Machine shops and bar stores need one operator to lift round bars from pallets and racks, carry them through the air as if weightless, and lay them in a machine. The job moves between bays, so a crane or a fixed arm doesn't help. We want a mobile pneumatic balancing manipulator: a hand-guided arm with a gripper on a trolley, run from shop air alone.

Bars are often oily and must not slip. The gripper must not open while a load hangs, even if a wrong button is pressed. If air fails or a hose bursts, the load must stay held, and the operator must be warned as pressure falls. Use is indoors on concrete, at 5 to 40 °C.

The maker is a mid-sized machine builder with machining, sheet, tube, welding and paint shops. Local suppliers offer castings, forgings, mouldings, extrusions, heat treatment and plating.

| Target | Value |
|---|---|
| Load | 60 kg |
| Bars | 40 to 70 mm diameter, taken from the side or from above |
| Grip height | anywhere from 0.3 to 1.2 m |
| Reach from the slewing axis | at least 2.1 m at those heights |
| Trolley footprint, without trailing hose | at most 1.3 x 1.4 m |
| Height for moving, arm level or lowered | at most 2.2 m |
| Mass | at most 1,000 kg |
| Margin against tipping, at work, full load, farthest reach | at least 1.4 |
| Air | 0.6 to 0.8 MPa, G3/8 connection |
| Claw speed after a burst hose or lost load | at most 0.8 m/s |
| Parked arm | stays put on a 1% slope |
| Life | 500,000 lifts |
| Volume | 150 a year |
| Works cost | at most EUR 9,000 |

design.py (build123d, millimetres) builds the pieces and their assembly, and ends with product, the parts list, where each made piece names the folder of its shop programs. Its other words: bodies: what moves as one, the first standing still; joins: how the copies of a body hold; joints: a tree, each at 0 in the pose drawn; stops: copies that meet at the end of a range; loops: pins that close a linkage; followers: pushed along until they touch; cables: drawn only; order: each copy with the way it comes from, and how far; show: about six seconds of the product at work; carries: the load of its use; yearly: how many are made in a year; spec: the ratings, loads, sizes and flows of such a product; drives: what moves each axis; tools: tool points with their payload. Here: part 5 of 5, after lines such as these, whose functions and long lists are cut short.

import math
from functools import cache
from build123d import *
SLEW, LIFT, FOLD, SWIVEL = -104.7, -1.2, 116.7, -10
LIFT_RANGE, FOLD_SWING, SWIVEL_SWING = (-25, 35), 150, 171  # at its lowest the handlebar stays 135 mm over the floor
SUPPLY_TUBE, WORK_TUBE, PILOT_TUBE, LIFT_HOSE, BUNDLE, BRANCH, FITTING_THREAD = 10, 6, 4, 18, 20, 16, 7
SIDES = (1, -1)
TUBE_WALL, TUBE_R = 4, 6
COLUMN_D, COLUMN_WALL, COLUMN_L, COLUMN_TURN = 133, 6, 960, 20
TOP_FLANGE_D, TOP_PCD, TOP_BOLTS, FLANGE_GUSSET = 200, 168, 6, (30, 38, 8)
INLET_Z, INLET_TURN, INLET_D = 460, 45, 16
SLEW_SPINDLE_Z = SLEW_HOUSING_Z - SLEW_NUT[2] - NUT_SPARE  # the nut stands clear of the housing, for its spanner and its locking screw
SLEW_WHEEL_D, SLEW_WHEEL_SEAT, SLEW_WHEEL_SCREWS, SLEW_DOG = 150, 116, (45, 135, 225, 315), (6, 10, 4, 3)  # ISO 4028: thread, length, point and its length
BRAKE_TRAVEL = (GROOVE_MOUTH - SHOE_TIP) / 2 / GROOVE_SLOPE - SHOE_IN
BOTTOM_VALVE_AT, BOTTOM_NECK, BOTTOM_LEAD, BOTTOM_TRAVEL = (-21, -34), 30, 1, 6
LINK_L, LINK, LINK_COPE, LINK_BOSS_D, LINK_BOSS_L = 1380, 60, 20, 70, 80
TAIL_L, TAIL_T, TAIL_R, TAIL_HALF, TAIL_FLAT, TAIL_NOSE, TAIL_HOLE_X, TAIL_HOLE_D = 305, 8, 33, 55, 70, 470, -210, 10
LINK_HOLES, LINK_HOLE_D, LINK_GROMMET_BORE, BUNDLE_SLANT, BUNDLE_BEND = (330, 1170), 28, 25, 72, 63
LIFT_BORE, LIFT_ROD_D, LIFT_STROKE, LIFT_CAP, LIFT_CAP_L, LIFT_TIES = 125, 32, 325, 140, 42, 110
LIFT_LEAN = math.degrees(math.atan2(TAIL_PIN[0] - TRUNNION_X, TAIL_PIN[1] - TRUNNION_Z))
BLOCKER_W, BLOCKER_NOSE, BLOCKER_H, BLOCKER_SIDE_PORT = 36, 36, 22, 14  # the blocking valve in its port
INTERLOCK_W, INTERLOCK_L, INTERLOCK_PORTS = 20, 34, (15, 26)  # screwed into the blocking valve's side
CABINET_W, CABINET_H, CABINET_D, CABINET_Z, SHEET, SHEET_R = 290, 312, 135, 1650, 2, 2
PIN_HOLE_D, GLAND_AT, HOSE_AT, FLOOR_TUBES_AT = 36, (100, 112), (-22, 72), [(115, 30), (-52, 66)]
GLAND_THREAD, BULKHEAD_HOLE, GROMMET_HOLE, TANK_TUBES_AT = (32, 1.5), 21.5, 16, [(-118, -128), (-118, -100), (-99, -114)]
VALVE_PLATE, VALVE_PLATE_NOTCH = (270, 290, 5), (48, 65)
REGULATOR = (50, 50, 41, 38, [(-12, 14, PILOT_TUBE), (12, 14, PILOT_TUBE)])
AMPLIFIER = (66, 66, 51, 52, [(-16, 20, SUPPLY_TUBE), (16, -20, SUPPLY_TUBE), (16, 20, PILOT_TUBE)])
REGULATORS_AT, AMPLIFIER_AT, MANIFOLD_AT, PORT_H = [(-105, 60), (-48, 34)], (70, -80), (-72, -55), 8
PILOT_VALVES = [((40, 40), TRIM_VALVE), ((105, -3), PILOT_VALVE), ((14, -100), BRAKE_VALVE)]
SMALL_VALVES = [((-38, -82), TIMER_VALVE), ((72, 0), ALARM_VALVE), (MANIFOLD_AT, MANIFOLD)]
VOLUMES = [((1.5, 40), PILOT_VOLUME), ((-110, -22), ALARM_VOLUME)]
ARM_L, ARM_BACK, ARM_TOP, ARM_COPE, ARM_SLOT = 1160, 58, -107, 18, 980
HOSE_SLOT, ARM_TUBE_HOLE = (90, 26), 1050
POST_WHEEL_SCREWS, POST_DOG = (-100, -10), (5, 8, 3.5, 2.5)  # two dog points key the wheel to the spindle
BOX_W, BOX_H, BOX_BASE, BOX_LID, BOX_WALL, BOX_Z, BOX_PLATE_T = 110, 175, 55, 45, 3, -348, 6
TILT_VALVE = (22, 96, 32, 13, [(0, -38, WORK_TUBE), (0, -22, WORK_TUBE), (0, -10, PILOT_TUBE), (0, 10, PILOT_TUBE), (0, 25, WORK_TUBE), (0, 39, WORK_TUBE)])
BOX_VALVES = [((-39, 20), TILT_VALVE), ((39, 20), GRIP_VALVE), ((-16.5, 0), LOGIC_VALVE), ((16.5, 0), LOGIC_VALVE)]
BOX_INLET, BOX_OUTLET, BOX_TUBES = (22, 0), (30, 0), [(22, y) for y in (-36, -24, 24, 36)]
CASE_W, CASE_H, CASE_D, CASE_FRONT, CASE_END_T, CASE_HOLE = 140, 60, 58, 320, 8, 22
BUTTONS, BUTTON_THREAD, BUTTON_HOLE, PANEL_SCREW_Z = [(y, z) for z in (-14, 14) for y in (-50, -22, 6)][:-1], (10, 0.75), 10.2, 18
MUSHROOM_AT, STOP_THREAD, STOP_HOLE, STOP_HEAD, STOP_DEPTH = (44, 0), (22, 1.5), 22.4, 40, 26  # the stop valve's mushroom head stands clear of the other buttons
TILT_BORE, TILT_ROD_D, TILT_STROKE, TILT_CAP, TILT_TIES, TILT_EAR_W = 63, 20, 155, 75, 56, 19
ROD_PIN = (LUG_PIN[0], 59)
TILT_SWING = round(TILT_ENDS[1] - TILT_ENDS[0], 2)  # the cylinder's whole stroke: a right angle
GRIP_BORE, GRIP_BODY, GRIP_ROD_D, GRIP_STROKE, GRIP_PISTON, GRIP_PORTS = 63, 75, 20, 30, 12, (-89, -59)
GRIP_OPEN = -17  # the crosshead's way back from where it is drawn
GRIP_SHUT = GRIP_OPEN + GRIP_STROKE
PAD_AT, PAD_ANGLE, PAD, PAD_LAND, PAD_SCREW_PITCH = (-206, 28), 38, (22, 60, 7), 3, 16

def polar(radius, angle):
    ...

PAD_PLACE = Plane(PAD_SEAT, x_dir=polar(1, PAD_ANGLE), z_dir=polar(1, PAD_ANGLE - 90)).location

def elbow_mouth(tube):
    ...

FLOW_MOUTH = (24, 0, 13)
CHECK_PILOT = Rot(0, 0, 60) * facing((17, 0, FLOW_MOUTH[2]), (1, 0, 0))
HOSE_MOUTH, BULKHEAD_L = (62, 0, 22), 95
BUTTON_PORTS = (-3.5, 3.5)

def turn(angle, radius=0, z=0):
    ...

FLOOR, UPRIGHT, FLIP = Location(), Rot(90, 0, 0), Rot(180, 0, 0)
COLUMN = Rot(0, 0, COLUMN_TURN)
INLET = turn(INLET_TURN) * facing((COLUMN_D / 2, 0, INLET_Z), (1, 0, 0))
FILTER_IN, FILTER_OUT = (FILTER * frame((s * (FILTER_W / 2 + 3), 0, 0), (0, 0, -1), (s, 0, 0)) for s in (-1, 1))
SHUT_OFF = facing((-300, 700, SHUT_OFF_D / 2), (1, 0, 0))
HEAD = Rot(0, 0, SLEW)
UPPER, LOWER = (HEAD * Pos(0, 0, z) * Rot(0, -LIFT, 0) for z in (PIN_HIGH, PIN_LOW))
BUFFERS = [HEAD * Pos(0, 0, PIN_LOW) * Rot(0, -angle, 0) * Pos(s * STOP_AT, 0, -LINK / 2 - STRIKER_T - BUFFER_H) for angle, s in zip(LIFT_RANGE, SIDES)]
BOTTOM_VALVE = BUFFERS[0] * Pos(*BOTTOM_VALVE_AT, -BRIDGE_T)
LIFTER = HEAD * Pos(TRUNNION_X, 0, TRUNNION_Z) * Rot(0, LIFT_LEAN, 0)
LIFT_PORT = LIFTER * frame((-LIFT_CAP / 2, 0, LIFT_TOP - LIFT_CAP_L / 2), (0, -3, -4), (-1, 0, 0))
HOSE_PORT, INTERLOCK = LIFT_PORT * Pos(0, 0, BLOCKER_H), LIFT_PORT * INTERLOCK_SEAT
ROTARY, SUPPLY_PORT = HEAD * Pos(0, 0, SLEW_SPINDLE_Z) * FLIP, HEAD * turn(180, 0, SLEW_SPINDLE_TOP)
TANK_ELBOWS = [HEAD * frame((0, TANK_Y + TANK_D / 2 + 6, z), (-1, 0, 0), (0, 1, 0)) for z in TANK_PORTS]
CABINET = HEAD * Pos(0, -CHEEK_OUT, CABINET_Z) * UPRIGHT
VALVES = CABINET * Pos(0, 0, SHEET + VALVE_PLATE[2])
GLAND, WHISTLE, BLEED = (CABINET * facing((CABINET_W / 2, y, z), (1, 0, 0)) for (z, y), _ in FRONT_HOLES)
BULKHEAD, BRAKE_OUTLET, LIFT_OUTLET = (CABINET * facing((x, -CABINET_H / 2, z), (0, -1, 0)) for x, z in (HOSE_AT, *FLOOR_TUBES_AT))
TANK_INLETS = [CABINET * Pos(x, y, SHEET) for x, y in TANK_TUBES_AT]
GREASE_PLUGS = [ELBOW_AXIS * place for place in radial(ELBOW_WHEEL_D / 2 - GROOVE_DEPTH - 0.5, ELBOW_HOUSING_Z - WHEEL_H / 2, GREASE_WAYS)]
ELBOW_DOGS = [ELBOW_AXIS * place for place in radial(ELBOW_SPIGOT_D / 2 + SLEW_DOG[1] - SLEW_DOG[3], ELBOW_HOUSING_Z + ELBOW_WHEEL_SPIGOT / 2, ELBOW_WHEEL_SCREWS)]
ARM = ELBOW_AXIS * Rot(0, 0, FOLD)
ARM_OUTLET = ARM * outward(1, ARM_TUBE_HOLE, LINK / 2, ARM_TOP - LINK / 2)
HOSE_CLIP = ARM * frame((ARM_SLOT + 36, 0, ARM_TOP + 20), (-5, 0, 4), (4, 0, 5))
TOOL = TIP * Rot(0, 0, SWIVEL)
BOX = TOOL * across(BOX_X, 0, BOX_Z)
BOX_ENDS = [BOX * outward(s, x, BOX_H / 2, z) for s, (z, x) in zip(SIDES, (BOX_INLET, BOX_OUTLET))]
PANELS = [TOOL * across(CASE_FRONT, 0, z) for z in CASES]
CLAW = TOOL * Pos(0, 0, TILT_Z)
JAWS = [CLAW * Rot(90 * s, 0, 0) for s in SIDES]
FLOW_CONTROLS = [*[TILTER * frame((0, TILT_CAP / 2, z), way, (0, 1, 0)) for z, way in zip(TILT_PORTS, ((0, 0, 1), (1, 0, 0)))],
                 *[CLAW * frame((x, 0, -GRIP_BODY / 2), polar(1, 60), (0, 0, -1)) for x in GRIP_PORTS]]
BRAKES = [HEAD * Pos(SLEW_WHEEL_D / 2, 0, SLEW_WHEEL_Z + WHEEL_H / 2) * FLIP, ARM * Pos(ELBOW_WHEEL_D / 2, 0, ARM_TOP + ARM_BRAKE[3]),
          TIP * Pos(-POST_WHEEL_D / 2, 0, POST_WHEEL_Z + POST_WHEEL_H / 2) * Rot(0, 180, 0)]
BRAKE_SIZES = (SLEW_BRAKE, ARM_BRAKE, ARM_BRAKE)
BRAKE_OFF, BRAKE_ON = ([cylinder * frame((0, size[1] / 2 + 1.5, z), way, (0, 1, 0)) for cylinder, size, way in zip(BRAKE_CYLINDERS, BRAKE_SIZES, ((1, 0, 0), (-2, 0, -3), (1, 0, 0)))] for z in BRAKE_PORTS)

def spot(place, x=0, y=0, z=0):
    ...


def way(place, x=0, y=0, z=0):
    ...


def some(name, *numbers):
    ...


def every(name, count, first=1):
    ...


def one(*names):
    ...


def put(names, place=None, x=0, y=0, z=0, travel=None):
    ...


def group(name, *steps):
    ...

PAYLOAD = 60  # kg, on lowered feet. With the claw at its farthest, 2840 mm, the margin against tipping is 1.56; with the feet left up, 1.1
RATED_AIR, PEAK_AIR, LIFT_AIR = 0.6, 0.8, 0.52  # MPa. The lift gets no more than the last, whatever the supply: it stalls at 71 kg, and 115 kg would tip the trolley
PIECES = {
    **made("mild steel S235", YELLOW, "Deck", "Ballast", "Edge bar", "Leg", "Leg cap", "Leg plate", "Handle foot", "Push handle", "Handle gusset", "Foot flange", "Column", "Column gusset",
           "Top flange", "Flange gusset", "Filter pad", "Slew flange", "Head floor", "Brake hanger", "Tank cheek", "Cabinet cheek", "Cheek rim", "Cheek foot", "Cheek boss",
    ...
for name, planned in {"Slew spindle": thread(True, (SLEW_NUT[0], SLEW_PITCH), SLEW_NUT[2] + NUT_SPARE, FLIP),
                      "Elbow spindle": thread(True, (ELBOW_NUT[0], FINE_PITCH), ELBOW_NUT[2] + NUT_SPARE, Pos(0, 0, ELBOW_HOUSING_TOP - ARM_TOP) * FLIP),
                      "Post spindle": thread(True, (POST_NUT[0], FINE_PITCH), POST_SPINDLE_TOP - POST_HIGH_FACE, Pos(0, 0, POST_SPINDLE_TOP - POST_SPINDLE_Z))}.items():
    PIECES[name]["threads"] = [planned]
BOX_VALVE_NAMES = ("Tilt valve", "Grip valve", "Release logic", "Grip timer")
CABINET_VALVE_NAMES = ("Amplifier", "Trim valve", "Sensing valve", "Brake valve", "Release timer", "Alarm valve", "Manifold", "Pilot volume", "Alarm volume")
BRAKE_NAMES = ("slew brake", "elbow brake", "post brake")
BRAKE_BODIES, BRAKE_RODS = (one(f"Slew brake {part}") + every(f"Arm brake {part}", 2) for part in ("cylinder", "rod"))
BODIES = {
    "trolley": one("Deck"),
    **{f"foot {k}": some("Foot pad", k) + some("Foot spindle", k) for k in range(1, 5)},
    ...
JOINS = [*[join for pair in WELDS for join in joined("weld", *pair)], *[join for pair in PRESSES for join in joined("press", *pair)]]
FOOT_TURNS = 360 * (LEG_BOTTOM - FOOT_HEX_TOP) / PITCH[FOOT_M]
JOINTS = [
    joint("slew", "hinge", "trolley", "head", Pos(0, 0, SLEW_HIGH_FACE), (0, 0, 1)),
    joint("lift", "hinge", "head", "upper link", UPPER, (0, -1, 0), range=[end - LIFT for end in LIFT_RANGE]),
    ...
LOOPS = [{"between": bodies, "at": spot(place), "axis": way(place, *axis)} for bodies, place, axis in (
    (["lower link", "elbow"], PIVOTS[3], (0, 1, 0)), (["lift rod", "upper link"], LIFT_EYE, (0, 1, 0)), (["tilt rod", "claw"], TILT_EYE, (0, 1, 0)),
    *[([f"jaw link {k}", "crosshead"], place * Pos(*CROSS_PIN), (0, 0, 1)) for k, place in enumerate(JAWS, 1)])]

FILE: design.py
STOPS = [{"joint": name, "at": at, "between": pair} for name, at, pair in (
    *[("lift", end - LIFT, [f"Striker-{k}", f"Buffer-{k}"]) for k, end in enumerate(LIFT_RANGE, 1)], *[("bottom valve", at, one("Bottom plunger", "Bottom valve")) for at in (0, BOTTOM_TRAVEL)],
    *[("elbow", s * FOLD_SWING - FOLD, one("Peg sleeve", "Arm brake block")) for s in SIDES], *[("swivel", s * SWIVEL_SWING - SWIVEL, one("Post peg", "Tip boss")) for s in SIDES],
    *[("tilt", at, one("Tilt rod", "Tilt cylinder")) for at in (0, TILT_SWING)], *[("grip", at, one("Grip rod", "Grip cylinder")) for at in (GRIP_OPEN, GRIP_SHUT)],
    *[(name, 0, [BRAKE_RODS[k], BRAKE_BODIES[k]]) for k, name in enumerate(BRAKE_NAMES)],
    *[(name, BRAKE_TRAVEL, [f"Brake shoe-{k + 1}", wheel]) for k, (name, wheel) in enumerate(zip(BRAKE_NAMES, one("Slew wheel", "Elbow wheel", "Post wheel")))],
    *[(f"foot {k}", FOOT_TURNS, [f"Foot spindle-{k}", f"Leg plate-{k}"]) for k in range(1, 5)])]
FOLLOWERS = [{"joint": "bottom valve", "between": one("Bottom plunger", "Striker"), "toward": -1}]


def drive(name, by, bore, rod, lever, speed, brake, air=(RATED_AIR, PEAK_AIR)):
    """A cylinder's force, or its torque over a lever in mm, on the side of the piston that carries the load."""
    push = math.pi / 4 * (bore ** 2 - rod ** 2) * (lever / 1000 if lever else 1)
    return {"joint": name, "by": by, "rated": round(push * air[0]), "peak": round(push * air[1]), "speed": speed, "brake": brake}


# The lift's torque is that with level links; the tilt's, that with a level claw
# The claw takes bars of 32 to 80 mm. At 0.6 MPa it holds each with 1180 N or more against pulling out, twice the load, even oiled (friction 0.1); level, the bar lies in the lower jaw
DRIVES = [drive("lift", one("Lift cylinder", "Lift rod"), LIFT_BORE, LIFT_ROD_D, TAIL_L * math.cos(math.radians(LIFT_LEAN)), 20, True, (LIFT_AIR, LIFT_AIR)),
          drive("tilt", one("Tilt cylinder", "Tilt rod"), TILT_BORE, TILT_ROD_D, -ROD_PIN[0], 30, True),
          drive("grip", one("Grip cylinder", "Grip rod"), GRIP_BORE, 0, 0, 20, True),
          *[drive(name, [BRAKE_BODIES[k], BRAKE_RODS[k]], BRAKE_SIZES[k][0], 0, 0, 20, False) for k, name in enumerate(BRAKE_NAMES)]]


def sideways(name, place, travel, count=1):
    """Copies that go on from the two sides, those of +y first."""
    return [put(every(name, count, 1 + k * count), place, y=s * travel) for k, s in enumerate(SIDES)]


def pivot_steps(k):
    return [put([f"Pivot inner ring-{2 * k - 1}", f"Pivot outer ring-{2 * k - 1}"], HEAD, y=40), put(f"Bearing spacer-{k}", HEAD, y=-80),
            put([f"Pivot inner ring-{2 * k}", f"Pivot outer ring-{2 * k}"], HEAD, y=-40)]


def pin_steps(pins, ends, shim_way):
    return [put(every("Pivot shim", 2 * len(ends), 2 * ends[0] - 1), HEAD, x=shim_way), put(pins, HEAD, y=-260),
            *[put(some(name, *[2 * k - (s > 0) for k in ends]), HEAD, y=s * 40) for s in SIDES for name in ("Pin washer", "Pin screw")]]


def tilt_pin_steps(k):
    return [put(f"Tilt pin-{k}", TOOL, y=120), *[put(f"Tilt {name}-{k + 1 - s}", TOOL, y=s * 30) for s in SIDES for name in ("washer", "screw")]]


def brake_steps(k):
    name = BRAKE_NAMES[k]
    return [group(name, put([BRAKE_BODIES[k], BRAKE_RODS[k]]), put(f"Brake shoe-{k + 1}", BRAKES[k], x=-30),
                  put(every("Brake elbow", 2, 2 * k + 1), BRAKE_ON[k], z=20)),
            put(f"@{name}", BRAKES[k], x=80), put(every("Brake screw", 4, 4 * k + 1), BRAKES[k], x=70)]


def bearing_steps(axis):
    return [put([f"{axis} cone-{k}", f"{axis} cup-{k}"], FLOOR, z=s * 60) for k, s in ((1, -1), (2, 1))]


# Welded groups are painted before bearings, bushes and screws go in. As in a wheel hub, the cups are pressed in, the seal shuts the cone in, and the spindle slides through
ORDER = [
    put("Deck-1"), put("Ballast-1", FLOOR, z=-60), put("Ballast-2", FLOOR, z=-60), put(every("Leg", 4), FLOOR, z=-60), put(every("Edge bar", 4), FLOOR, z=-110), put(every("Leg cap", 4), FLOOR, z=-40),
    put(every("Leg plate", 4), FLOOR, z=-40), put(every("Leg screw", 16), FLOOR, z=-40),
    *[put([f"Fixed castor-{k}", f"Front wheel-{k}"], FLOOR, z=-100) for k in (1, 2)], *[put([f"Castor plate-{k}", f"Castor fork-{k}", f"Rear wheel-{k}"], FLOOR, z=-100) for k in (1, 2)],
    put(every("Castor screw", 16), FLOOR, z=-200), *[put([f"Foot spindle-{k}", f"Foot pad-{k}"], FLOOR, z=-130) for k in range(1, 5)],
    group("push handle", put("Push handle-1"), put(every("Handle foot", 2), FLOOR, z=-30), *[put(some("Handle gusset", k + 1, k + 5), turn(90 * k), x=60) for k in range(4)]),
    put("@push handle", FLOOR, z=40), put(every("Handle screw", 8), FLOOR, z=60),
    group("column", put("Foot flange-1"), put("Column-1", FLOOR, z=30), put("Top flange-1", FLOOR, z=30), *[put(f"Column gusset-{k + 1}", COLUMN * turn(90 * k), x=100) for k in range(4)],
          *[put(f"Flange gusset-{k + 1}", COLUMN * turn(60 * k), x=100) for k in range(TOP_BOLTS)], put("Filter pad-1", FLOOR, y=-100)),
    put(every("Column dowel", 2), FLOOR, z=20), put("@column", FLOOR, z=40), put(every("Column screw", 12), FLOOR, z=60), put("Column grommet-1", INLET, z=20),
    group("filter", put(one("Filter body", "Filter bonnet", "Filter gauge", "Filter dial", "Filter bowl", "Filter drain")), put("Supply elbow-1", FILTER_IN, z=20), put("Supply fitting-1", FILTER_OUT, z=20)),
    put("@filter", FLOOR, y=-60), put(every("Filter screw", 2), FLOOR, y=-100),

    group("slew housing", put("Slew flange-1"), put("Slew housing-1", FLOOR, z=40), *[put(f"Flange gusset-{k + 7}", COLUMN * turn(60 * k), x=60) for k in range(TOP_BOLTS)],
          *bearing_steps("Slew"), put("Slew seal-1", FLOOR, z=30), put("Slew wheel-1", FLOOR, z=40), *[put(f"Wheel screw-{k}", turn(angle), x=30) for k, angle in enumerate(SLEW_WHEEL_SCREWS, 1)]),
    group("cheeks", put("Tank cheek-1"), put("Cheek boss-1", HEAD, y=-70), put("Cheek boss-2", HEAD, y=-70), put("Cheek rim-1", HEAD, y=-70), put("Cheek foot-1", HEAD, y=-70),
          put(every("Stop bridge", 2), HEAD, y=-70), put("Head tie-1", HEAD, y=-70),
          group("cabinet cheek", put("Cabinet cheek-1"), put(some("Cheek boss", 3, 4), HEAD, y=70), put("Cheek rim-2", HEAD, y=70), put("Cheek foot-2", HEAD, y=70)),
          put("@cabinet cheek", HEAD, y=-70), put(one("Bottom valve", "Bottom plunger"), BOTTOM_VALVE, z=-190), put("Bottom valve nut-1", BOTTOM_VALVE, z=30),
          *[put(f"Buffer-{k}", place, z=25) for k, place in enumerate(BUFFERS, 1)], *sideways("Plate dowel", HEAD, 30, 2)),
    group("head", put("Head floor-1"), put("Slew spindle-1", FLOOR, z=-50), put("Brake hanger-1", HEAD, x=60), put("Slew brake block-1", HEAD, x=60), put("Supply elbow-2", FLOOR, z=30),
          put(every("Floor dowel", 2), FLOOR, z=20), put("@cheeks", FLOOR, z=60), put(every("Floor screw", 6), FLOOR, z=-60), put("Slew abutment ring-1", FLOOR, z=-170), put("@slew housing", FLOOR, z=-200), put("Slew locknut-1", FLOOR, z=-40), put("Rotary fitting-1", FLOOR, z=-30),
          *brake_steps(0)),
    put("@head", FLOOR, z=80), *[{"put": [f"Flange screw-{k + 1}"], "path": [[0, 0, 45], spot(COLUMN * turn(360 * (k + 0.5) / TOP_BOLTS), 300)]} for k in range(TOP_BOLTS)],

    put("Cylinder plate-1", HEAD, y=30), put(every("Plate screw", 7), HEAD, y=40),
    *[group(f"trunnion {k}", put(f"Trunnion flange-{k}"), put(f"Trunnion bush-{k}", HEAD, y=-s * 40)) for k, s in enumerate(SIDES, 1)],
    put("@trunnion 1", HEAD, y=60), put(every("Trunnion screw", 4), HEAD, y=40),
    group("lift cylinder", put(one("Lift cylinder", "Lift barrel", "Lift rod")), put("Lift rod nut-1", LIFTER, z=70), put("Lift rod eye-1", LIFTER, z=60), put(one("Blocking valve", "Lift silencer"), LIFTER, x=-30),
          put("Release interlock-1", INTERLOCK, z=20), put("Hose elbow-1", LIFTER, x=-30)),
    put("@lift cylinder", HEAD, y=-300), put("Cylinder plate-2", HEAD, y=-50), put(every("Plate screw", 7, 8), HEAD, y=-40), put("@trunnion 2", HEAD, y=-60), put(every("Trunnion screw", 4, 5), HEAD, y=-40),

    group("lower link", put("Lower link-1"), put("Link boss-2", LOWER, x=-40), put("Link boss-4", LOWER, x=40), put("Link heel-1", LOWER, x=-40), put(every("Striker", 2), LOWER, z=-20),
          *pivot_steps(2), *pivot_steps(4), put(every("Link grommet", 2), LOWER, z=-20)),
    group("upper link", put("Upper link-1"), put("Link boss-1", UPPER, x=-40), put("Link boss-3", UPPER, x=40), *sideways("Tail plate", HEAD, 30), *pivot_steps(1), *pivot_steps(3)),
    put("@lower link", LOWER, x=220), *pin_steps("Head pin-2", (2,), 120), put("@upper link", UPPER, x=480), *pin_steps("Head pin-1", (1,), 120),
    put(every("Eye spacer", 2), LIFTER, z=80), put("Tail pin-1", HEAD, y=-260), *sideways("Tail washer", HEAD, 40), put("Pin screw-9", HEAD, y=40), put("Pin screw-10", HEAD, y=-40),

    group("elbow", put("Elbow housing-1"), put("Elbow deck-1", FLOOR, z=-50), put("Elbow deck-2", FLOOR, z=50), put("Stop tongue-1", FLOOR, z=-30), put("Elbow peg-1", FLOOR, z=-30),
          *[group(f"elbow side {k}", put(f"Elbow plate-{k}"), put(every("Elbow boss", 2, 2 * k - 1), HEAD, y=-s * 30)) for k, s in enumerate(SIDES, 1)],
          put("@elbow side 1", HEAD, y=50), put("Elbow tie-1", HEAD, x=-60), put("@elbow side 2", HEAD, y=-50), *bearing_steps("Elbow"),
          group("elbow wheel", put("Elbow wheel-1"), put("Elbow seal-1", FLOOR, z=-20), *[put(f"Grease plug-{k}", place, z=30) for k, place in enumerate(GREASE_PLUGS, 1)]),
          put("@elbow wheel", FLOOR, z=-30), *[put(f"Elbow set screw-{k}", place, z=40) for k, place in enumerate(ELBOW_DOGS, 1)],
          *[put(name, FLOOR, z=-40) for name in one("Peg sleeve", "Peg washer", "Peg screw")]),
    put("@elbow", HEAD, x=100), *pin_steps(every("Elbow pin", 2), (3, 4), -70),

    group("swing arm", put("Arm plate-1"), put("Elbow spindle-1", FLOOR, z=30), put("Swing arm-1", FLOOR, z=-30), *sideways("Arm gusset", ARM, 40, 3), put("Tip boss-1", ARM, x=40),
          put("Arm brake block-1", FLOOR, z=40), put("Arm brake block-2", FLOOR, z=-40), *bearing_steps("Post"), put("Post seal-1", FLOOR, z=-20),
          put("Arm grommet-1", ARM_OUTLET, z=20), put("Slot grommet-1", FLOOR, z=20), put("Abutment ring-1", FLOOR, z=140)),
    put("@swing arm", FLOOR, z=-180), put("Elbow locknut-1", FLOOR, z=140), *brake_steps(1),
    group("elbow cover", put("Elbow cover-1"), put(every("Cover tab", 8), HEAD, x=-60, z=-30)), put("@elbow cover", HEAD, x=200), *sideways("Cover screw", HEAD, 30, 4),

    group("post", put("Post-1"), put("Post flange-1", FLOOR, z=30), put("Post boss-1", FLOOR, z=-30), put(every("Cylinder lug", 2), TOOL, x=-40), *sideways("Tilt bush", TOOL, 30),
          put("Post dowel-1", FLOOR, z=20), put("Post spindle-1", FLOOR, z=30), put(every("Post screw", 6), FLOOR, z=170), put(every("Cap dowel", 4), FLOOR, z=20), put("Post wheel-1", FLOOR, z=140),
          *[put(f"Post set screw-{k}", TOOL * turn(angle), x=30) for k, angle in enumerate(POST_WHEEL_SCREWS, 1)]),
    put("@post", FLOOR, z=-120), put("Post locknut-1", FLOOR, z=30), group("cap", put("Swivel cap-1"), put("Post peg-1", FLOOR, z=20)), put("@cap", FLOOR, z=30), put("Cap screw-1", FLOOR, z=30), *brake_steps(2),

    group("handlebar", put("Box plate-1"), put(every("Clamp bar", 2), TOOL, x=-30),
          *[group(f"case {k}", put(f"Button case-{k}"), *[put(f"Case end-{2 * k - (s > 0)}", TOOL, y=s * 30) for s in SIDES]) for k in (1, 2)],
          put("Right handlebar-1", TOOL, y=40), put("Cross bar-1", TOOL, y=-40), put("@case 1", TOOL, y=-40), put("@case 2", TOOL, y=-40), put("Cross bar-2", TOOL, y=-40), put("Left handlebar-1", TOOL, y=-40),
          *[group(f"panel {k}", put(f"Button panel-{k}"), put(every("Button valve", 5, 5 * k - 4), TOOL, x=-30), put(every("Button nut", 5, 5 * k - 4), TOOL, x=30),
                  put(f"Stop valve-{k}", TOOL, x=40), put(f"Stop nut-{k}", TOOL, x=-40)) for k in (1, 2)],
          put(every("Case grommet", 2), TOOL, x=-20), put("@panel 1", TOOL, x=40), put("@panel 2", TOOL, x=40), put(every("Panel screw", 8), TOOL, x=30)),
    put("@handlebar", TOOL, x=80), put("Clamp cap-1", TOOL, x=-30), put(every("Clamp screw", 4), TOOL, x=-40),
    group("valve box", put("Valve box-1"), *[put(f"Box grommet-{k}", place, z=20) for k, place in enumerate(BOX_ENDS, 1)]), put("@valve box", TOOL, x=60), put(every("Box screw", 4), TOOL, x=80),
    put(one(*BOX_VALVE_NAMES), TOOL, x=80), put(every("Tool valve screw", 8), TOOL, x=80), put("Valve box lid-1", TOOL, x=40), put(every("Lid screw", 4), TOOL, x=60),

    group("claw", put("Front web-1"), put(every("Jaw lug", 4), TOOL, x=-30),
          group("grip cylinder", put(one("Grip cylinder", "Grip rod")), put("Rear web-1", TOOL, x=30), put(every("Grip screw", 4), TOOL, x=30),
                put(one("Grip flow control", "Grip banjo"), FLOOR, z=-20), put(one("Grip check", "Grip check banjo"), FLOOR, z=-20)),
          put("@grip cylinder", TOOL, x=70), put("Crosshead-1", TOOL, x=-40), put("Rod screw-1", TOOL, x=-40), put("Centre pad-1", TOOL, x=-20), put(every("Centre pad screw", 2), TOOL, x=-20),
          *[group(f"jaw {k}", put(f"Jaw-{k}"), put(f"Jaw pad-{k}", place * PAD_PLACE, z=20), put(every("Pad screw", 2, 2 * k - 1), place * PAD_PLACE, z=-20)) for k, place in enumerate(JAWS, 1)],
          put("@jaw 1", FLOOR, z=50), put("@jaw 2", FLOOR, z=-50), put(every("Jaw pivot", 2), TOOL, y=80), put(every("Link pin", 4), TOOL, y=70),
          put(some("Jaw link", 1, 3), TOOL, y=40), put(some("Jaw link", 2, 4), TOOL, y=-40), *sideways("Guide cap", TOOL, 20), *sideways("Guide screw", TOOL, 20, 2),
          *sideways("Claw plate", TOOL, 30), *sideways("Web screw", TOOL, 30, 8),
          group("tilt cylinder", put(one("Tilt cylinder", "Tilt barrel", "Tilt rod")), put("Tilt rod nut-1", FLOOR, z=-50), put("Tilt rod eye-1", FLOOR, z=-40),
                *[put([f"Tilt flow control-{k}", f"Tilt banjo-{k}"], TOOL, y=-20) for k in (1, 2)]),
          put("@tilt cylinder", FLOOR, z=60), put(every("Tilt spacer", 2), TOOL, x=-20, z=10), *tilt_pin_steps(2)),
    put("@claw", TOOL, x=-80), *tilt_pin_steps(1), put("Lug pin-1", TOOL, y=60), put(every("Lug clip", 2), TOOL, x=-30),

    group("tank", put("Air tank-1"), put([*some("Supply elbow", 3, 4), "Check valve-1"], HEAD, y=20), put("Drain cock-1", FLOOR, z=-20), put("Safety valve-1", HEAD, x=-20)),
    put("@tank", HEAD, y=60), put(every("Tank screw", 4), HEAD, y=-260),
    group("cabinet", put("Cabinet-1"), put("Gland-1", GLAND, z=20), put("Gland nut-1", GLAND, z=-20), put(every("Cabinet grommet", 3), CABINET, z=CABINET_D + 10), put(every("Cabinet grommet", 2, 4), BRAKE_OUTLET, z=20)),

    put("@cabinet", CABINET, z=60),
    group("valves", put("Valve plate-1"), put([*every("Balance regulator", 2), *one(*CABINET_VALVE_NAMES)], CABINET, z=40),
          put([*every("Regulator screw", 4), *every("Amplifier screw", 2), *every("Volume screw", 4), *every("Selector screw", 6), *every("Manifold screw", 6)], CABINET, z=80)),
    put("@valves", CABINET, z=160), put(every("Cabinet screw", 4), CABINET, z=160), put("Hose bulkhead-1", BULKHEAD, z=40),
    *[{"put": [name], "path": [[20 * v for v in way(place, z=-1)], [150 * v for v in way(CABINET, z=1)]]} for name, place in (("Bulkhead nut-1", BULKHEAD), ("Bleed valve-1", BLEED))],
    put("Bleed valve nut-1", BLEED, z=20), put("Alarm whistle-1", WHISTLE, z=20),
    {"put": ["Whistle nut-1"], "path": [[20 * v for v in way(WHISTLE, z=-1)], [150 * v for v in way(CABINET, z=1)]]},
    group("door", put("Cabinet door-1"), put(every("Door tab", 4), CABINET, z=-40), put("Door knob-1", HEAD, x=20)),
    put("@door", CABINET, z=60), put(every("Door screw", 4), HEAD, x=20), put(every("Door screw", 6, 5), HEAD, x=-20),
    put("Hose clip-1", FLOOR, z=40), group("plug", put("Shut-off valve-1"), put("Coupling plug-1", SHUT_OFF, z=20)), put("@plug", FLOOR, y=100),
]


def run(body, place, *points):
    """Points of a tube in one frame; a second triple gives the tube's heading there."""
    return [(body, spot(place, *point[:3]), way(place, *point[3:]) if point[3:] else None) for point in points]


def tube(d, finish, *runs):
    """Where no heading is given, the tube follows the circle through the points before and after."""
    points, through = [point for part in runs for point in part], []
    for k, (body, at, heading) in enumerate(points):
        if heading is None:
            back, on = Vector(at) - Vector(points[k - 1][1]), Vector(points[k + 1][1]) - Vector(at)
            heading = [round(v, 4) for v in (back * on.length ** 2 + on * back.length ** 2).normalized()]
        through.append([body, at, heading])
    return {"d": d, "finish": finish, "through": through}


def port(at, size, k, heading, base=0):
    """The mouth of a valve's port; heading 1 leaves it, -1 enters it."""
    return at[0] + size[4][k][0], at[1] + size[4][k][1], base + size[2] + PORT_H, 0, 0, heading


def jumper(d, body, place, start, end, top, *before):
    """A tube that arches from one upright mouth or point to another."""
    along = Vector(end[0] - start[0], end[1] - start[1])
    turn_r = min(along.length / 2, top - max(start[2], end[2]))
    lead = along.normalized() * turn_r
    points = [*before, start, (*start[:2], top - turn_r, 0, 0, 1), (start[0] + lead.X, start[1] + lead.Y, top, *along), (end[0] - lead.X, end[1] - lead.Y, top, *along), (*end[:2], top - turn_r, 0, 0, -1), end]
    return tube(d, BLACK_TUBE, run(body, place, *[point for k, point in enumerate(points) if not k or math.dist(point[:3], points[k - 1][:3]) > 1]))


RED_TUBE, BLACK_TUBE, SLEEVE = "#ee4a34 plastic", "#141416 plastic", "black rubber"
SUPPLY_MOUTH, PILOT_MOUTH = elbow_mouth(SUPPLY_TUBE), elbow_mouth(PILOT_TUBE)
NO_LOAD, CEILING = ((at, REGULATOR) for at in REGULATORS_AT)
TRIMMER, SENSOR, BRAKING = PILOT_VALVES
DELAY, ALARM, RAIL = SMALL_VALVES
PILOT_AIR, WHISTLE_AIR = VOLUMES
BOOSTER = (AMPLIFIER_AT, AMPLIFIER)
PLATE_TOP = SHEET + VALVE_PLATE[2]
BUNDLE_END, BUNDLE_SPREAD, BRANCH_SPREAD = (CABINET_W / 2 - 15, GLAND_AT[1], GLAND_AT[0] - PLATE_TOP), 5.4, 4.7
TILTING, GRIPPING, RELEASING, TIMING = BOX_VALVES
SLEEVE_END, INTERLOCK_MOUTHS = BOX_H / 2 - 7, [INTERLOCK * Pos(INTERLOCK_W / 2, 0, z) for z in INTERLOCK_PORTS]
HOSE_WAY = [(-42, -158, 1290), (-105, -150, 1192), (-215, -155, 1165), (-322, -135, 1210)]
ARM_MIDDLE, FORK, ELBOW_FORK, BRAKE_PAIR = ARM_TOP - LINK / 2, (200, 0, -515), (88, -63, -102), PILOT_TUBE / 2 + 0.2


def in_bundle(k):
    """Where one of the eight pilot tubes lies round the supply tube, counted from the top."""
    return polar(BUNDLE_SPREAD, 90 + 360 * k / 8)


def in_branch(k):
    """Where one of seven pilot tubes lies round the eighth, counted from the top."""
    return polar(BRANCH_SPREAD, 90 + 360 * k / 7)


def in_grommet(place, angle):
    """The way through a grommet of one of three pilot tubes."""
    return run("head", place, *[(*polar(2.4, angle), z, 0, 0, 1) for z in (-8, 8)])


def core(y=0, z=0):
    """One tube's place in the end of the bundle, in the cabinet."""
    return BUNDLE_END[0], BUNDLE_END[1] + y, BUNDLE_END[2] + z, -1, 0, 0


def from_bundle(k, valve, *by):
    """From a pilot tube of the bundle, across the cabinet and down into a valve's port."""
    x, y, z, *down = port(*valve, -1)
    return tube(PILOT_TUBE, BLACK_TUBE, run("head", VALVES, core(*in_bundle(k)), *by, (x, y, z + 12, *down), (x, y, z, *down)))


def along_the_hose(k, end):
    """Out through the cabinet's floor and, strapped behind the hose, to a port on the lift cylinder that faces +x."""
    beside = [polar((1 - k) * (PILOT_TUBE + 0.5), angle) for angle in (0, -45, -90, -135)]
    return [*in_grommet(LIFT_OUTLET, 150 - 120 * k), *run("head", HEAD, (-30 + beside[0][0], -158, 1400), *[(x + u, y + (LIFT_HOSE + PILOT_TUBE) / 2, z + v) for (x, y, z), (u, v) in zip(HOSE_WAY, beside)]),
            *run("lift barrel", end, (HOSE_MOUTH[0] - BLOCKER_NOSE + 10, 0, 0, -1, 0, 0), (0, 0, 0, -1, 0, 0))]


def from_bottom_valve(k):
    """Out of the head's back, and through the third grommet into the cabinet."""
    s = SIDES[k]
    return [*run("head", BOTTOM_VALVE, (BUTTON_PORTS[k], 0, -24, 0, 0, -1)), *run("head", HEAD, (-16, -32, 1452 + 3 * s), (-66, -28, 1444 + 3 * s), (-108 + 3 * s, -36, 1470 + 2 * s), (-104 + 3 * s, -62, 1524)),
            *in_grommet(TANK_INLETS[2], 330 - 120 * k)]


def through_the_link():
    """Up through the lower link's first grommet, along under its top wall, and down through the second."""
    (ahead, up), wall = polar(1, BUNDLE_SLANT), (TUBE_WALL - LINK) / 2
    (first, second), reach, level = LINK_HOLES, BUNDLE_BEND * up, wall + BUNDLE_BEND * (1 - ahead)
    return run("lower link", LOWER, (first, 0, wall, ahead, 0, up), (first + reach, 0, level, 1, 0, 0), (second - reach, 0, level, 1, 0, 0), (second, 0, wall, ahead, 0, -up))


def backward(points):
    """The same way, from its other end."""
    return [(body, at, heading and [-v for v in heading]) for body, at, heading in points[::-1]]


def round_the_head(k, x, y, z):
    """From a tank's elbow round the back of the head, through the cabinet's grommet."""
    low = CABINET_Z + TANK_TUBES_AT[1 - k][1]
    return [*run("head", TANK_ELBOWS[k], (*SUPPLY_MOUTH, 1, 0, 0)), *run("head", HEAD, (x, y, z), (TANK_TUBES_AT[k][0], 215, low + 25 - 15 * k), (TANK_TUBES_AT[k][0], 110, low, 0, -1, 0)),
            *run("head", TANK_INLETS[1 - k], (0, 0, -10, 0, 0, 1), (0, 0, 20, 0, 0, 1))]


def from_tool_valve(k):
    """From a work port of a valve in the box out through the box's floor."""
    z, x = BOX_TUBES[k]
    start = port(*BOX_VALVES[k // 2], k % 2, 1, BOX_WALL)
    return run("post", BOX, start, ((start[0] + 2 * x) / 3, start[1] - 21, start[2] + 21 + 10 * (k % 2), (x - start[0]) / 30, -1, 0), (x, -62, 43 + 3 * (k % 2), 0, -1, -2.5), (x, -BOX_H / 2, z, 0, -1, 0))


def from_sleeve(d, end, x, z, valve, top):
    """From a core of the sleeve in the box's top (end 1) or floor (-1), round a quarter circle and over to a valve's port."""
    level = (BOX_INLET if end > 0 else BOX_OUTLET)[0]
    bend = 3 * d + 3 - z
    return jumper(d, "post", BOX, (x, end * (SLEEVE_END - bend), level + z + bend, 0, 0, 1), port(*valve, -1, BOX_WALL), top, (x, end * SLEEVE_END, level + z, 0, -end, 0))


def through_the_box(top, low):
    """From a core of the sleeve in the box's top, between the two middle valves, to one of the sleeve in its floor."""
    return tube(PILOT_TUBE, BLACK_TUBE, run("post", BOX, *[(x, y, level + z, 0, -1, 0) for x, y, level, z in (
        (top[0], SLEEVE_END, BOX_INLET[0], top[1]), (low[0], TILT_VALVE[1] / 2, BOX_INLET[0], top[1]), (low[0], -SLEEVE_END, BOX_OUTLET[0], low[1]))]))


def brake_end(k, body, s):
    return run(body, (BRAKE_ON if s > 0 else BRAKE_OFF)[k], (*PILOT_MOUTH, -1, 0, 0))


# There is no electric supply. One rail feeds everything: shop air at 0.6 to 0.8 MPa, 420 l/min of free air at full lifting speed.
#   Supply: plug, lockable shut-off valve, 10 mm tube, filter-regulator, 10 mm tube up the column, rotary union, bore of the slew spindle, check valve, 5 l tank.
#   Tank: safety valve at 0.9 MPa, drain cock, one 10 mm tube to the manifold and one to the amplifier.
#   Balance: the manifold feeds the no-load regulator (0.24 MPa) and the ceiling regulator (0.52 MPa at most). The trim valve joins the pilot volume, through its jet, to the
#     second on "more" and to the first on "less": 200 N a second at the claw at most. Without a signal the volume is shut in and the lift stays as it is. It pilots the amplifier.
#   Lift cylinder: amplifier, bulkhead, 18 mm hose, blocking valve in the port of the rod side; the cap side breathes through its silencer. The blocking valve shuts
#     without its pilot, and on any flow, in or out, that would move the claw faster than 0.7 m/s: a burst hose, a lost load. No tube carries air from behind it.
#   Bundle (20 mm sleeve: supply, run, more, less, request, open, brake button, brakes on, brakes off): gland, lower link, swing arm, valve box.
#   Buttons: tilt up, tilt down, grip, release, brake and stop, alike on both cases. Each but the last passes air while it is held, so a torn tube gives no command.
#   Stop: the supply runs through both latching stop buttons and becomes the run line. That feeds the other buttons, and by way of the sensing valve holds the brake valve
#     and opens the blocking valve. Vented, it locks the lift, halts the tilt and sets the brakes; the claw keeps its grip.
#   Tilt: moves while a button is held. Grip: stays where it was put. Each has two 6 mm tubes to the flow controls on its cylinder. The closing air is held in the grip cylinder
#     by a check in the steel bolt in its port, which only the opening air lifts: a torn tube or a broken banjo leaves the jaws shut.
#   Taking up: the grip button shuts the claw. Once the closing side has stood 2 s at full pressure, the grip timer passes that button on as "more", until the operator lets go
#     because the work floats, whatever it weighs. Setting down: either release button gives "less".
#   Release takes both hands: the release buttons of the two cases together give "request". That passes the bottom valve only if the arm is off its lower buffer, the interlock
#     only if the cylinder is under 0.25 MPa, and the release timer only after 2 s of both, and comes back as "open". Work that still hangs sinks in that time and lands, or trips
#     the blocking valve and raises the pressure again. The lift is thus at no-load before the jaws open, and stays there.
#   Brakes: one valve in the cabinet, push on, push off, fed from the tank. It has two 4 mm lines to the slew brake, and two through jets to the elbow and post brake.
#   Loss of air: the alarm valve reads the supply ahead of the tank's check valve, and under 0.55 MPa blows the whistle from the supply, or for 5 s from a volume of its own.
#     The tank then still lowers and frees the load. At 0.5 MPa in it the sensing valve snaps shut: the lift locks, and the brakes go on with that pressure.
#   Service: the bleed button on the cabinet lets the pilot volume down, that on the blocking valve a locked arm. With the supply shut off, the drain cock empties the tank.
#   The tubes within a sleeve, and the push-in tees and shuttles where they branch, aren't drawn
CABLES = [
    tube(SUPPLY_TUBE, RED_TUBE, run("trolley", SHUT_OFF, (0, 0, 0, 0, 0, -1)),
         run("trolley", FLOOR, (-430, 680, 18), (-555, 560, 55), (-572, 385, 108), (-590, 200, 153), (-572, 30, 190), (-485, -80, 213), (-311, -125, 255), (-161, -128, 343), (-85, -120, 462), (-55, -113, 556)),
         run("trolley", FILTER_IN, (*SUPPLY_MOUTH, -1, 0, 0))),
    tube(SUPPLY_TUBE, RED_TUBE, run("trolley", FILTER_OUT, (0, 0, 24, 0, 0, 1)), run("trolley", FLOOR, (167, -90, 608), (230, 10, 514), (170, 105, 445)),
         run("trolley", INLET, (0, 0, 15, 0, 0, -1), (0, 0, -15, 0, 0, -1)), run("trolley", FLOOR, (0, 0, INLET_Z + COLUMN_D / 2 - 15, 0, 0, 1), (0, 0, SLEW_SPINDLE_Z - 48, 0, 0, 1))),
    tube(SUPPLY_TUBE, BLACK_TUBE, run("head", SUPPLY_PORT, (*SUPPLY_MOUTH, 1, 0, 0)), run("head", HEAD, (-95, 5, 1433), (-140, 55, 1492), (-145, 150, 1520), (-125, 275, 1535), (-80, 325, 1548)),
         run("head", TANK_ELBOWS[2], (*SUPPLY_MOUTH, -1, 0, 0))),
    tube(SUPPLY_TUBE, BLACK_TUBE, round_the_head(0, -92, 325, 1668),
         run("head", VALVES, (*TANK_TUBES_AT[1], 40, 0, 0, 1), (-95, -71.5, 76.6, 46, 57, 0), (*port(*RAIL, 3, -1)[:2], 40, 0, 0, -1), port(*RAIL, 3, -1))),
    tube(SUPPLY_TUBE, BLACK_TUBE, round_the_head(1, -90, 322, 1595),
         run("head", VALVES, (*TANK_TUBES_AT[0], 65, 0, 0, 1), (-77, -110, 110, 172, 73, 0), (7, -75, 110, 172, 73, 0), port(*BOOSTER, 0, -1))),
    *[jumper(PILOT_TUBE, "head", VALVES, port(*first, 1), port(*second, -1), top) for first, second, top in (
        ((*RAIL, 5), (*NO_LOAD, 0), 72), ((*RAIL, 4), (*CEILING, 0), 66), ((*RAIL, 2), (*SENSOR, 0), 56), ((*RAIL, 1), (*BRAKING, 0), 62),
        ((*NO_LOAD, 1), (*PILOT_AIR, 0), 76), ((*PILOT_AIR, 1), (*TRIMMER, 2), 74), ((*CEILING, 1), (*TRIMMER, 1), 82), ((*TRIMMER, 0), (*PILOT_AIR, 2), 72), ((*PILOT_AIR, 3), (*BOOSTER, 2), 80),
        ((*WHISTLE_AIR, 1), (*ALARM, 0), 90), ((*WHISTLE_AIR, 2), (*ALARM, 1), 96), ((*SENSOR, 1), (*BRAKING, 1), 68))],
    tube(SUPPLY_TUBE, BLACK_TUBE, run("head", VALVES, port(*BOOSTER, 1, 1), (55, -93, 94, -5, 1, 0), (12, -88, 92, -9, -1, -1), (-20, -112, 69)), run("head", BULKHEAD, (0, 0, -18, 0, 0, 1))),
    tube(LIFT_HOSE, SLEEVE, run("head", BULKHEAD, (0, 0, BULKHEAD_L, 0, 0, 1)), run("head", HEAD, *HOSE_WAY),
         run("lift barrel", HOSE_PORT, (*HOSE_MOUTH, -1, 0, 0))),
    tube(PILOT_TUBE, BLACK_TUBE, run("head", VALVES, port(*BRAKING, 2, 1), (-12, -86, 62), (-44, -104, 63)), along_the_hose(0, LIFT_PORT * Pos(BLOCKER_NOSE, 0, BLOCKER_H / 2))),
    tube(PILOT_TUBE, BLACK_TUBE, run("head", VALVES, core(*in_bundle(7)), (55, 122, 116), (-62, 44, 124), (-106, -76, 112), (-106, -113, 56)), backward(from_bottom_valve(1))),
    tube(PILOT_TUBE, BLACK_TUBE, from_bottom_valve(0), run("head", VALVES, (-92, -118, 44), (-70, -120, 59)), along_the_hose(2, INTERLOCK_MOUTHS[1])),
    tube(PILOT_TUBE, BLACK_TUBE, run("head", VALVES, port(*DELAY, 0, 1), (-46, -118, 52)), along_the_hose(1, INTERLOCK_MOUTHS[0])),
    tube(PILOT_TUBE, BLACK_TUBE, run("head", HEAD, (-140, 55, 1492, 0, -1, 0), (-106, -10, 1512), (-99, -62, 1538)), in_grommet(TANK_INLETS[2], 90),
         run("head", VALVES, (-98, -107, 58), (-102, -82, 92), port(*WHISTLE_AIR, 0, -1))),
    tube(PILOT_TUBE, BLACK_TUBE, run("head", VALVES, port(*ALARM, 2, 1), (80, 30, 70), (104, 58, 91)), run("head", WHISTLE, (0, 0, -12, 0, 0, 1))),
    tube(PILOT_TUBE, BLACK_TUBE, run("head", VALVES, port(*PILOT_AIR, 4, 1), (24, 90, 76), (62, 84, 54), (90, 66, 36)), run("head", BLEED, (BUTTON_PORTS[0], 0, -SHEET - 24, 0, 0, 1))),
    tube(WORK_TUBE, BLACK_TUBE, run("head", VALVES, core(), (60, 104, 108), (-40, -10, 124), (-72, -78, 85), port(*RAIL, 0, -1))),
    from_bundle(6, (*DELAY, 1), (45, 118, 98), (-20, 24, 108), (-38, -42, 76)), from_bundle(5, (*TRIMMER, 4), (66, 110, 84)), from_bundle(4, (*TRIMMER, 3), (74, 98, 78)),
    from_bundle(3, (*SENSOR, 2), (110, 96, 80), (102, 45, 68)), from_bundle(0, (*BRAKING, 3), (76, 98, 118), (46, -10, 112), (32, -68, 76)),
    *[from_bundle(k, (*BRAKING, 3 + k), (102 - 3 * s, 88 + 3 * s, 104 + 4 * s), (96 - 3 * s, -10, 116 + 3 * s), (64 - 3 * s, -114 + 3 * s, 108 + 3 * s), (26 - 8 * s, -122, 78)) for k, s in zip((1, 2), SIDES)],
    *[tube(PILOT_TUBE, BLACK_TUBE, run("head", VALVES, port(*BRAKING, 6 + (s < 0), 1), (40, -134, 60 + 3 * s), (88, -126 + 2 * s, 40 + 3 * s), (112 + 2 * s, -132, 26)),
           run("head", BRAKE_OUTLET, (0, BRAKE_PAIR * s, -8, 0, 0, 1), (0, BRAKE_PAIR * s, 4, 0, 0, 1)), run("head", HEAD, (121 + 4 * s, -114, 1458), (151 + 11 * s, -62, 1405)), brake_end(0, "head", s)) for s in SIDES],
    tube(BUNDLE, SLEEVE, run("head", VALVES, (*BUNDLE_END, 1, 0, 0)), run("head", GLAND, (0, 0, 25, 0, 0, 1)),
         run("head", HEAD, (245, -219, 1739), (290, -224, 1660), (270, -190, 1594), (238, -127, 1550), (296, -18, 1529)), through_the_link(),
         run("swing arm", ARM, (107, 225, -103), (-8, 221, -184), (-77, 144, -220), (-98, 62, -179), (-ARM_BACK, 8, ARM_MIDDLE - 6, 6, -3, 2), (30, 0, ARM_MIDDLE, 1, 0, 0),
             (ARM_SLOT - 70, 0, ARM_MIDDLE - 10, 1, 0, 0), (ARM_SLOT + 20, 0, ARM_TOP, 4, 0, 5)), run("swing arm", HOSE_CLIP, (0, 0, 0, 0, 0, 1)), run("swing arm", ARM, (ARM_L - 97, 0, -35), (ARM_L - 33, 0, -11)),
         # from here a free loop: toward the ends of the swivel it winds round the tip boss, and rises between the post's wheel and its brake block
         run("post", TOOL, (36, 0, -56), (68, 0, -160)), run("post", BOX, (0, BOX_H / 2 + 5, BOX_INLET[0], 0, -1, 0), (0, SLEEVE_END, BOX_INLET[0], 0, -1, 0))),
    tube(SUPPLY_TUBE, SLEEVE, run("swing arm", ARM, (0, -14, ARM_MIDDLE + 14, -1, 0, 0), (-45, -14, ARM_MIDDLE + 14, -1, 0, 0), (-75, -44, -121, 0, -1, 0), (-45, -74, -118, 1, 0, 0), (30, -70, -111), (*ELBOW_FORK, 6, 1, 1))),
    *[tube(PILOT_TUBE, BLACK_TUBE, run("swing arm", ARM, (*ELBOW_FORK[:2], ELBOW_FORK[2] - BRAKE_PAIR * s, 6, 1, 1)), brake_end(1, "swing arm", s)) for s in SIDES],
    *[tube(PILOT_TUBE, BLACK_TUBE, run("swing arm", ARM, (ARM_SLOT - 55, 12, ARM_MIDDLE - 10 - BRAKE_PAIR * s, 1, 0, 0), (ARM_TUBE_HOLE - 16, 5, ARM_MIDDLE - BRAKE_PAIR * s, 1, 0, 0),
                                       (ARM_TUBE_HOLE, LINK / 2 - 9, ARM_MIDDLE - BRAKE_PAIR * s, 0, 1, 0), (ARM_TUBE_HOLE, LINK / 2 + 4, ARM_MIDDLE - BRAKE_PAIR * s, 0, 1, 0),
                                       (ARM_TUBE_HOLE - 2 - 2 * s, 51 - 2 * s, -152 - 2 * s, -1 - s, 0, -6)), brake_end(2, "swing arm", s)) for s in SIDES],

    *[from_sleeve(*line) for line in (
        (WORK_TUBE, 1, 0, 0, (*TILTING, 5), 64), (PILOT_TUBE, -1, 0, 0, (*TILTING, 2), 70),
        *[(PILOT_TUBE, 1, *in_bundle(k), valve, top) for k, valve, top in ((1, (*RELEASING, 2), 72), (2, (*RELEASING, 3), 55), (6, (*GRIPPING, 3), 64), (7, (*TIMING, 3), 72))],
        *[(PILOT_TUBE, -1, *in_branch(k), valve, top) for k, valve, top in ((0, (*TILTING, 3), 82), (1, (*RELEASING, 1), 60), (2, (*RELEASING, 0), 56), (5, (*TIMING, 0), 56), (6, (*GRIPPING, 4), 80))])],
    *[jumper(d, "post", BOX, port(*first, 1, BOX_WALL), port(*second, -1, BOX_WALL), top) for d, first, second, top in (
        (WORK_TUBE, (*TILTING, 4), (*GRIPPING, 5), 88), (PILOT_TUBE, (*GRIPPING, 6), (*TIMING, 1), 54), (PILOT_TUBE, (*TIMING, 2), (*GRIPPING, 2), 56))],
    through_the_box(in_bundle(3), in_branch(3)), through_the_box(in_bundle(5), in_branch(4)),
    tube(BRANCH, SLEEVE, run("post", BOX, (0, -SLEEVE_END, BOX_OUTLET[0], 0, -1, 0), (0, -BOX_H / 2 - 5, BOX_OUTLET[0], 0, -1, 0)), run("post", TOOL, (80, 0, -497), (135, 0, -518), FORK, (256, 0, -540), (277, 0, -598), (247, 0, -682),
         (196, 0, -750), (180, 0, -803), (209, 0, -848)), run("post", PANELS[1], (0, 0, -CASE_D, 0, 0, 1), (0, 0, 6 - CASE_D, 0, 0, 1))),
    tube(BRANCH, SLEEVE, run("post", TOOL, (*FORK, 1, 0, 2)), run("post", PANELS[0], (0, 1.5, 6 - CASE_D, 0, 1, 4))),
    *[tube(PILOT_TUBE, BLACK_TUBE, run("post", place, ((x + u) / 8, y / 4, 6 - CASE_D, x / 25, y / 40, 1), (x + u, y, -24, 0, 0, 1))) for place in PANELS for x, y in (*BUTTONS, MUSHROOM_AT) for u in BUTTON_PORTS],
    tube(WORK_TUBE, RED_TUBE, from_tool_valve(0), run("post", TOOL, (43, -45, -495), (24, -58, -543), (-22, -68, -567), (-66, -68, -551), (-97, -58, -485)), run("tilt barrel", FLOW_CONTROLS[0], (*FLOW_MOUTH, -1, 0, 0))),
    tube(WORK_TUBE, RED_TUBE, from_tool_valve(1), run("post", TOOL, (44, -34, -540), (19, -44, -598), (-23, -50, -614)), run("tilt barrel", FLOW_CONTROLS[1], (*FLOW_MOUTH, -1, 0, 0))),
    *[tube(WORK_TUBE, BLACK_TUBE, from_tool_valve(2 + k), run("post", TOOL, (36 + 9 * k, 36, -560), (33 + 9 * k, 50, -690), (10 + 9 * k, 85 - 10 * k, -795)),
           run("claw", FLOW_CONTROLS[2 + k], (FLOW_MOUTH[0] + 40, 0, FLOW_MOUTH[2], -1, 0, 0), (*FLOW_MOUTH, -1, 0, 0))) for k in range(2)],
    tube(PILOT_TUBE, BLACK_TUBE, run("claw", FLOW_CONTROLS[3] * CHECK_PILOT, (0, 0, 0, 0, 0, 1), (0, 0, 10, 0, 0, 1))),  # to a tee in the opening tube
]

GRIP_POINT = spot(CLAW, PAD_AT[0] + PAD[0] / 2)

product = {
    "name": "Mobile pneumatic balancing manipulator",
    "yearly": 150,
    "pieces": PIECES,
    "bodies": BODIES,
    "joins": JOINS,
    "joints": JOINTS,
    "loops": LOOPS,
    "stops": STOPS,
    "followers": FOLLOWERS,
    "drives": DRIVES,
    "tools": [{"on": "Centre pad-1", "at": GRIP_POINT, "payload_kg": PAYLOAD}],
    "cables": CABLES,
    "order": ORDER,
    "show": [{"move": {"grip": GRIP_OPEN, "elbow": -45, "lift": -20}, "seconds": 1.5},
             {"move": {"grip": 4}, "seconds": 0.5},
             {"move": {"lift": 22, "swivel": 70}, "seconds": 1.3},
             {"move": {"slew": 75, "elbow": -150, "tilt": TILT_SWING}, "seconds": 1.8},
             {"move": {"lift": -12, **{name: BRAKE_TRAVEL for name in BRAKE_NAMES}}, "seconds": 1},
             {"move": {"grip": GRIP_OPEN}, "seconds": 0.5}],
    "carries": [{"on": ["Jaw-2"], "newtons": 600}],
    "spec": {"grams": 871000,
             "mates": [["Filter body-1", "G3/8"]],
             "loads": [{"in": "Air tank-1", "bar": 10 * PEAK_AIR}, {"in": "Slew spindle-1", "bar": 10 * PEAK_AIR}],
             "flows": [{"of": "air", "bar": 10 * PEAK_AIR, "in": spot(FILTER_IN, SUPPLY_MOUTH[0] - 3, 0, SUPPLY_MOUTH[2]), "out": spot(FILTER_OUT, z=21), "bore": 6},
                       {"of": "air", "bar": 10 * PEAK_AIR, "in": spot(ROTARY, z=45), "out": spot(SUPPLY_PORT, SUPPLY_MOUTH[0] - 3, 0, SUPPLY_MOUTH[2]), "bore": 6}]},
}
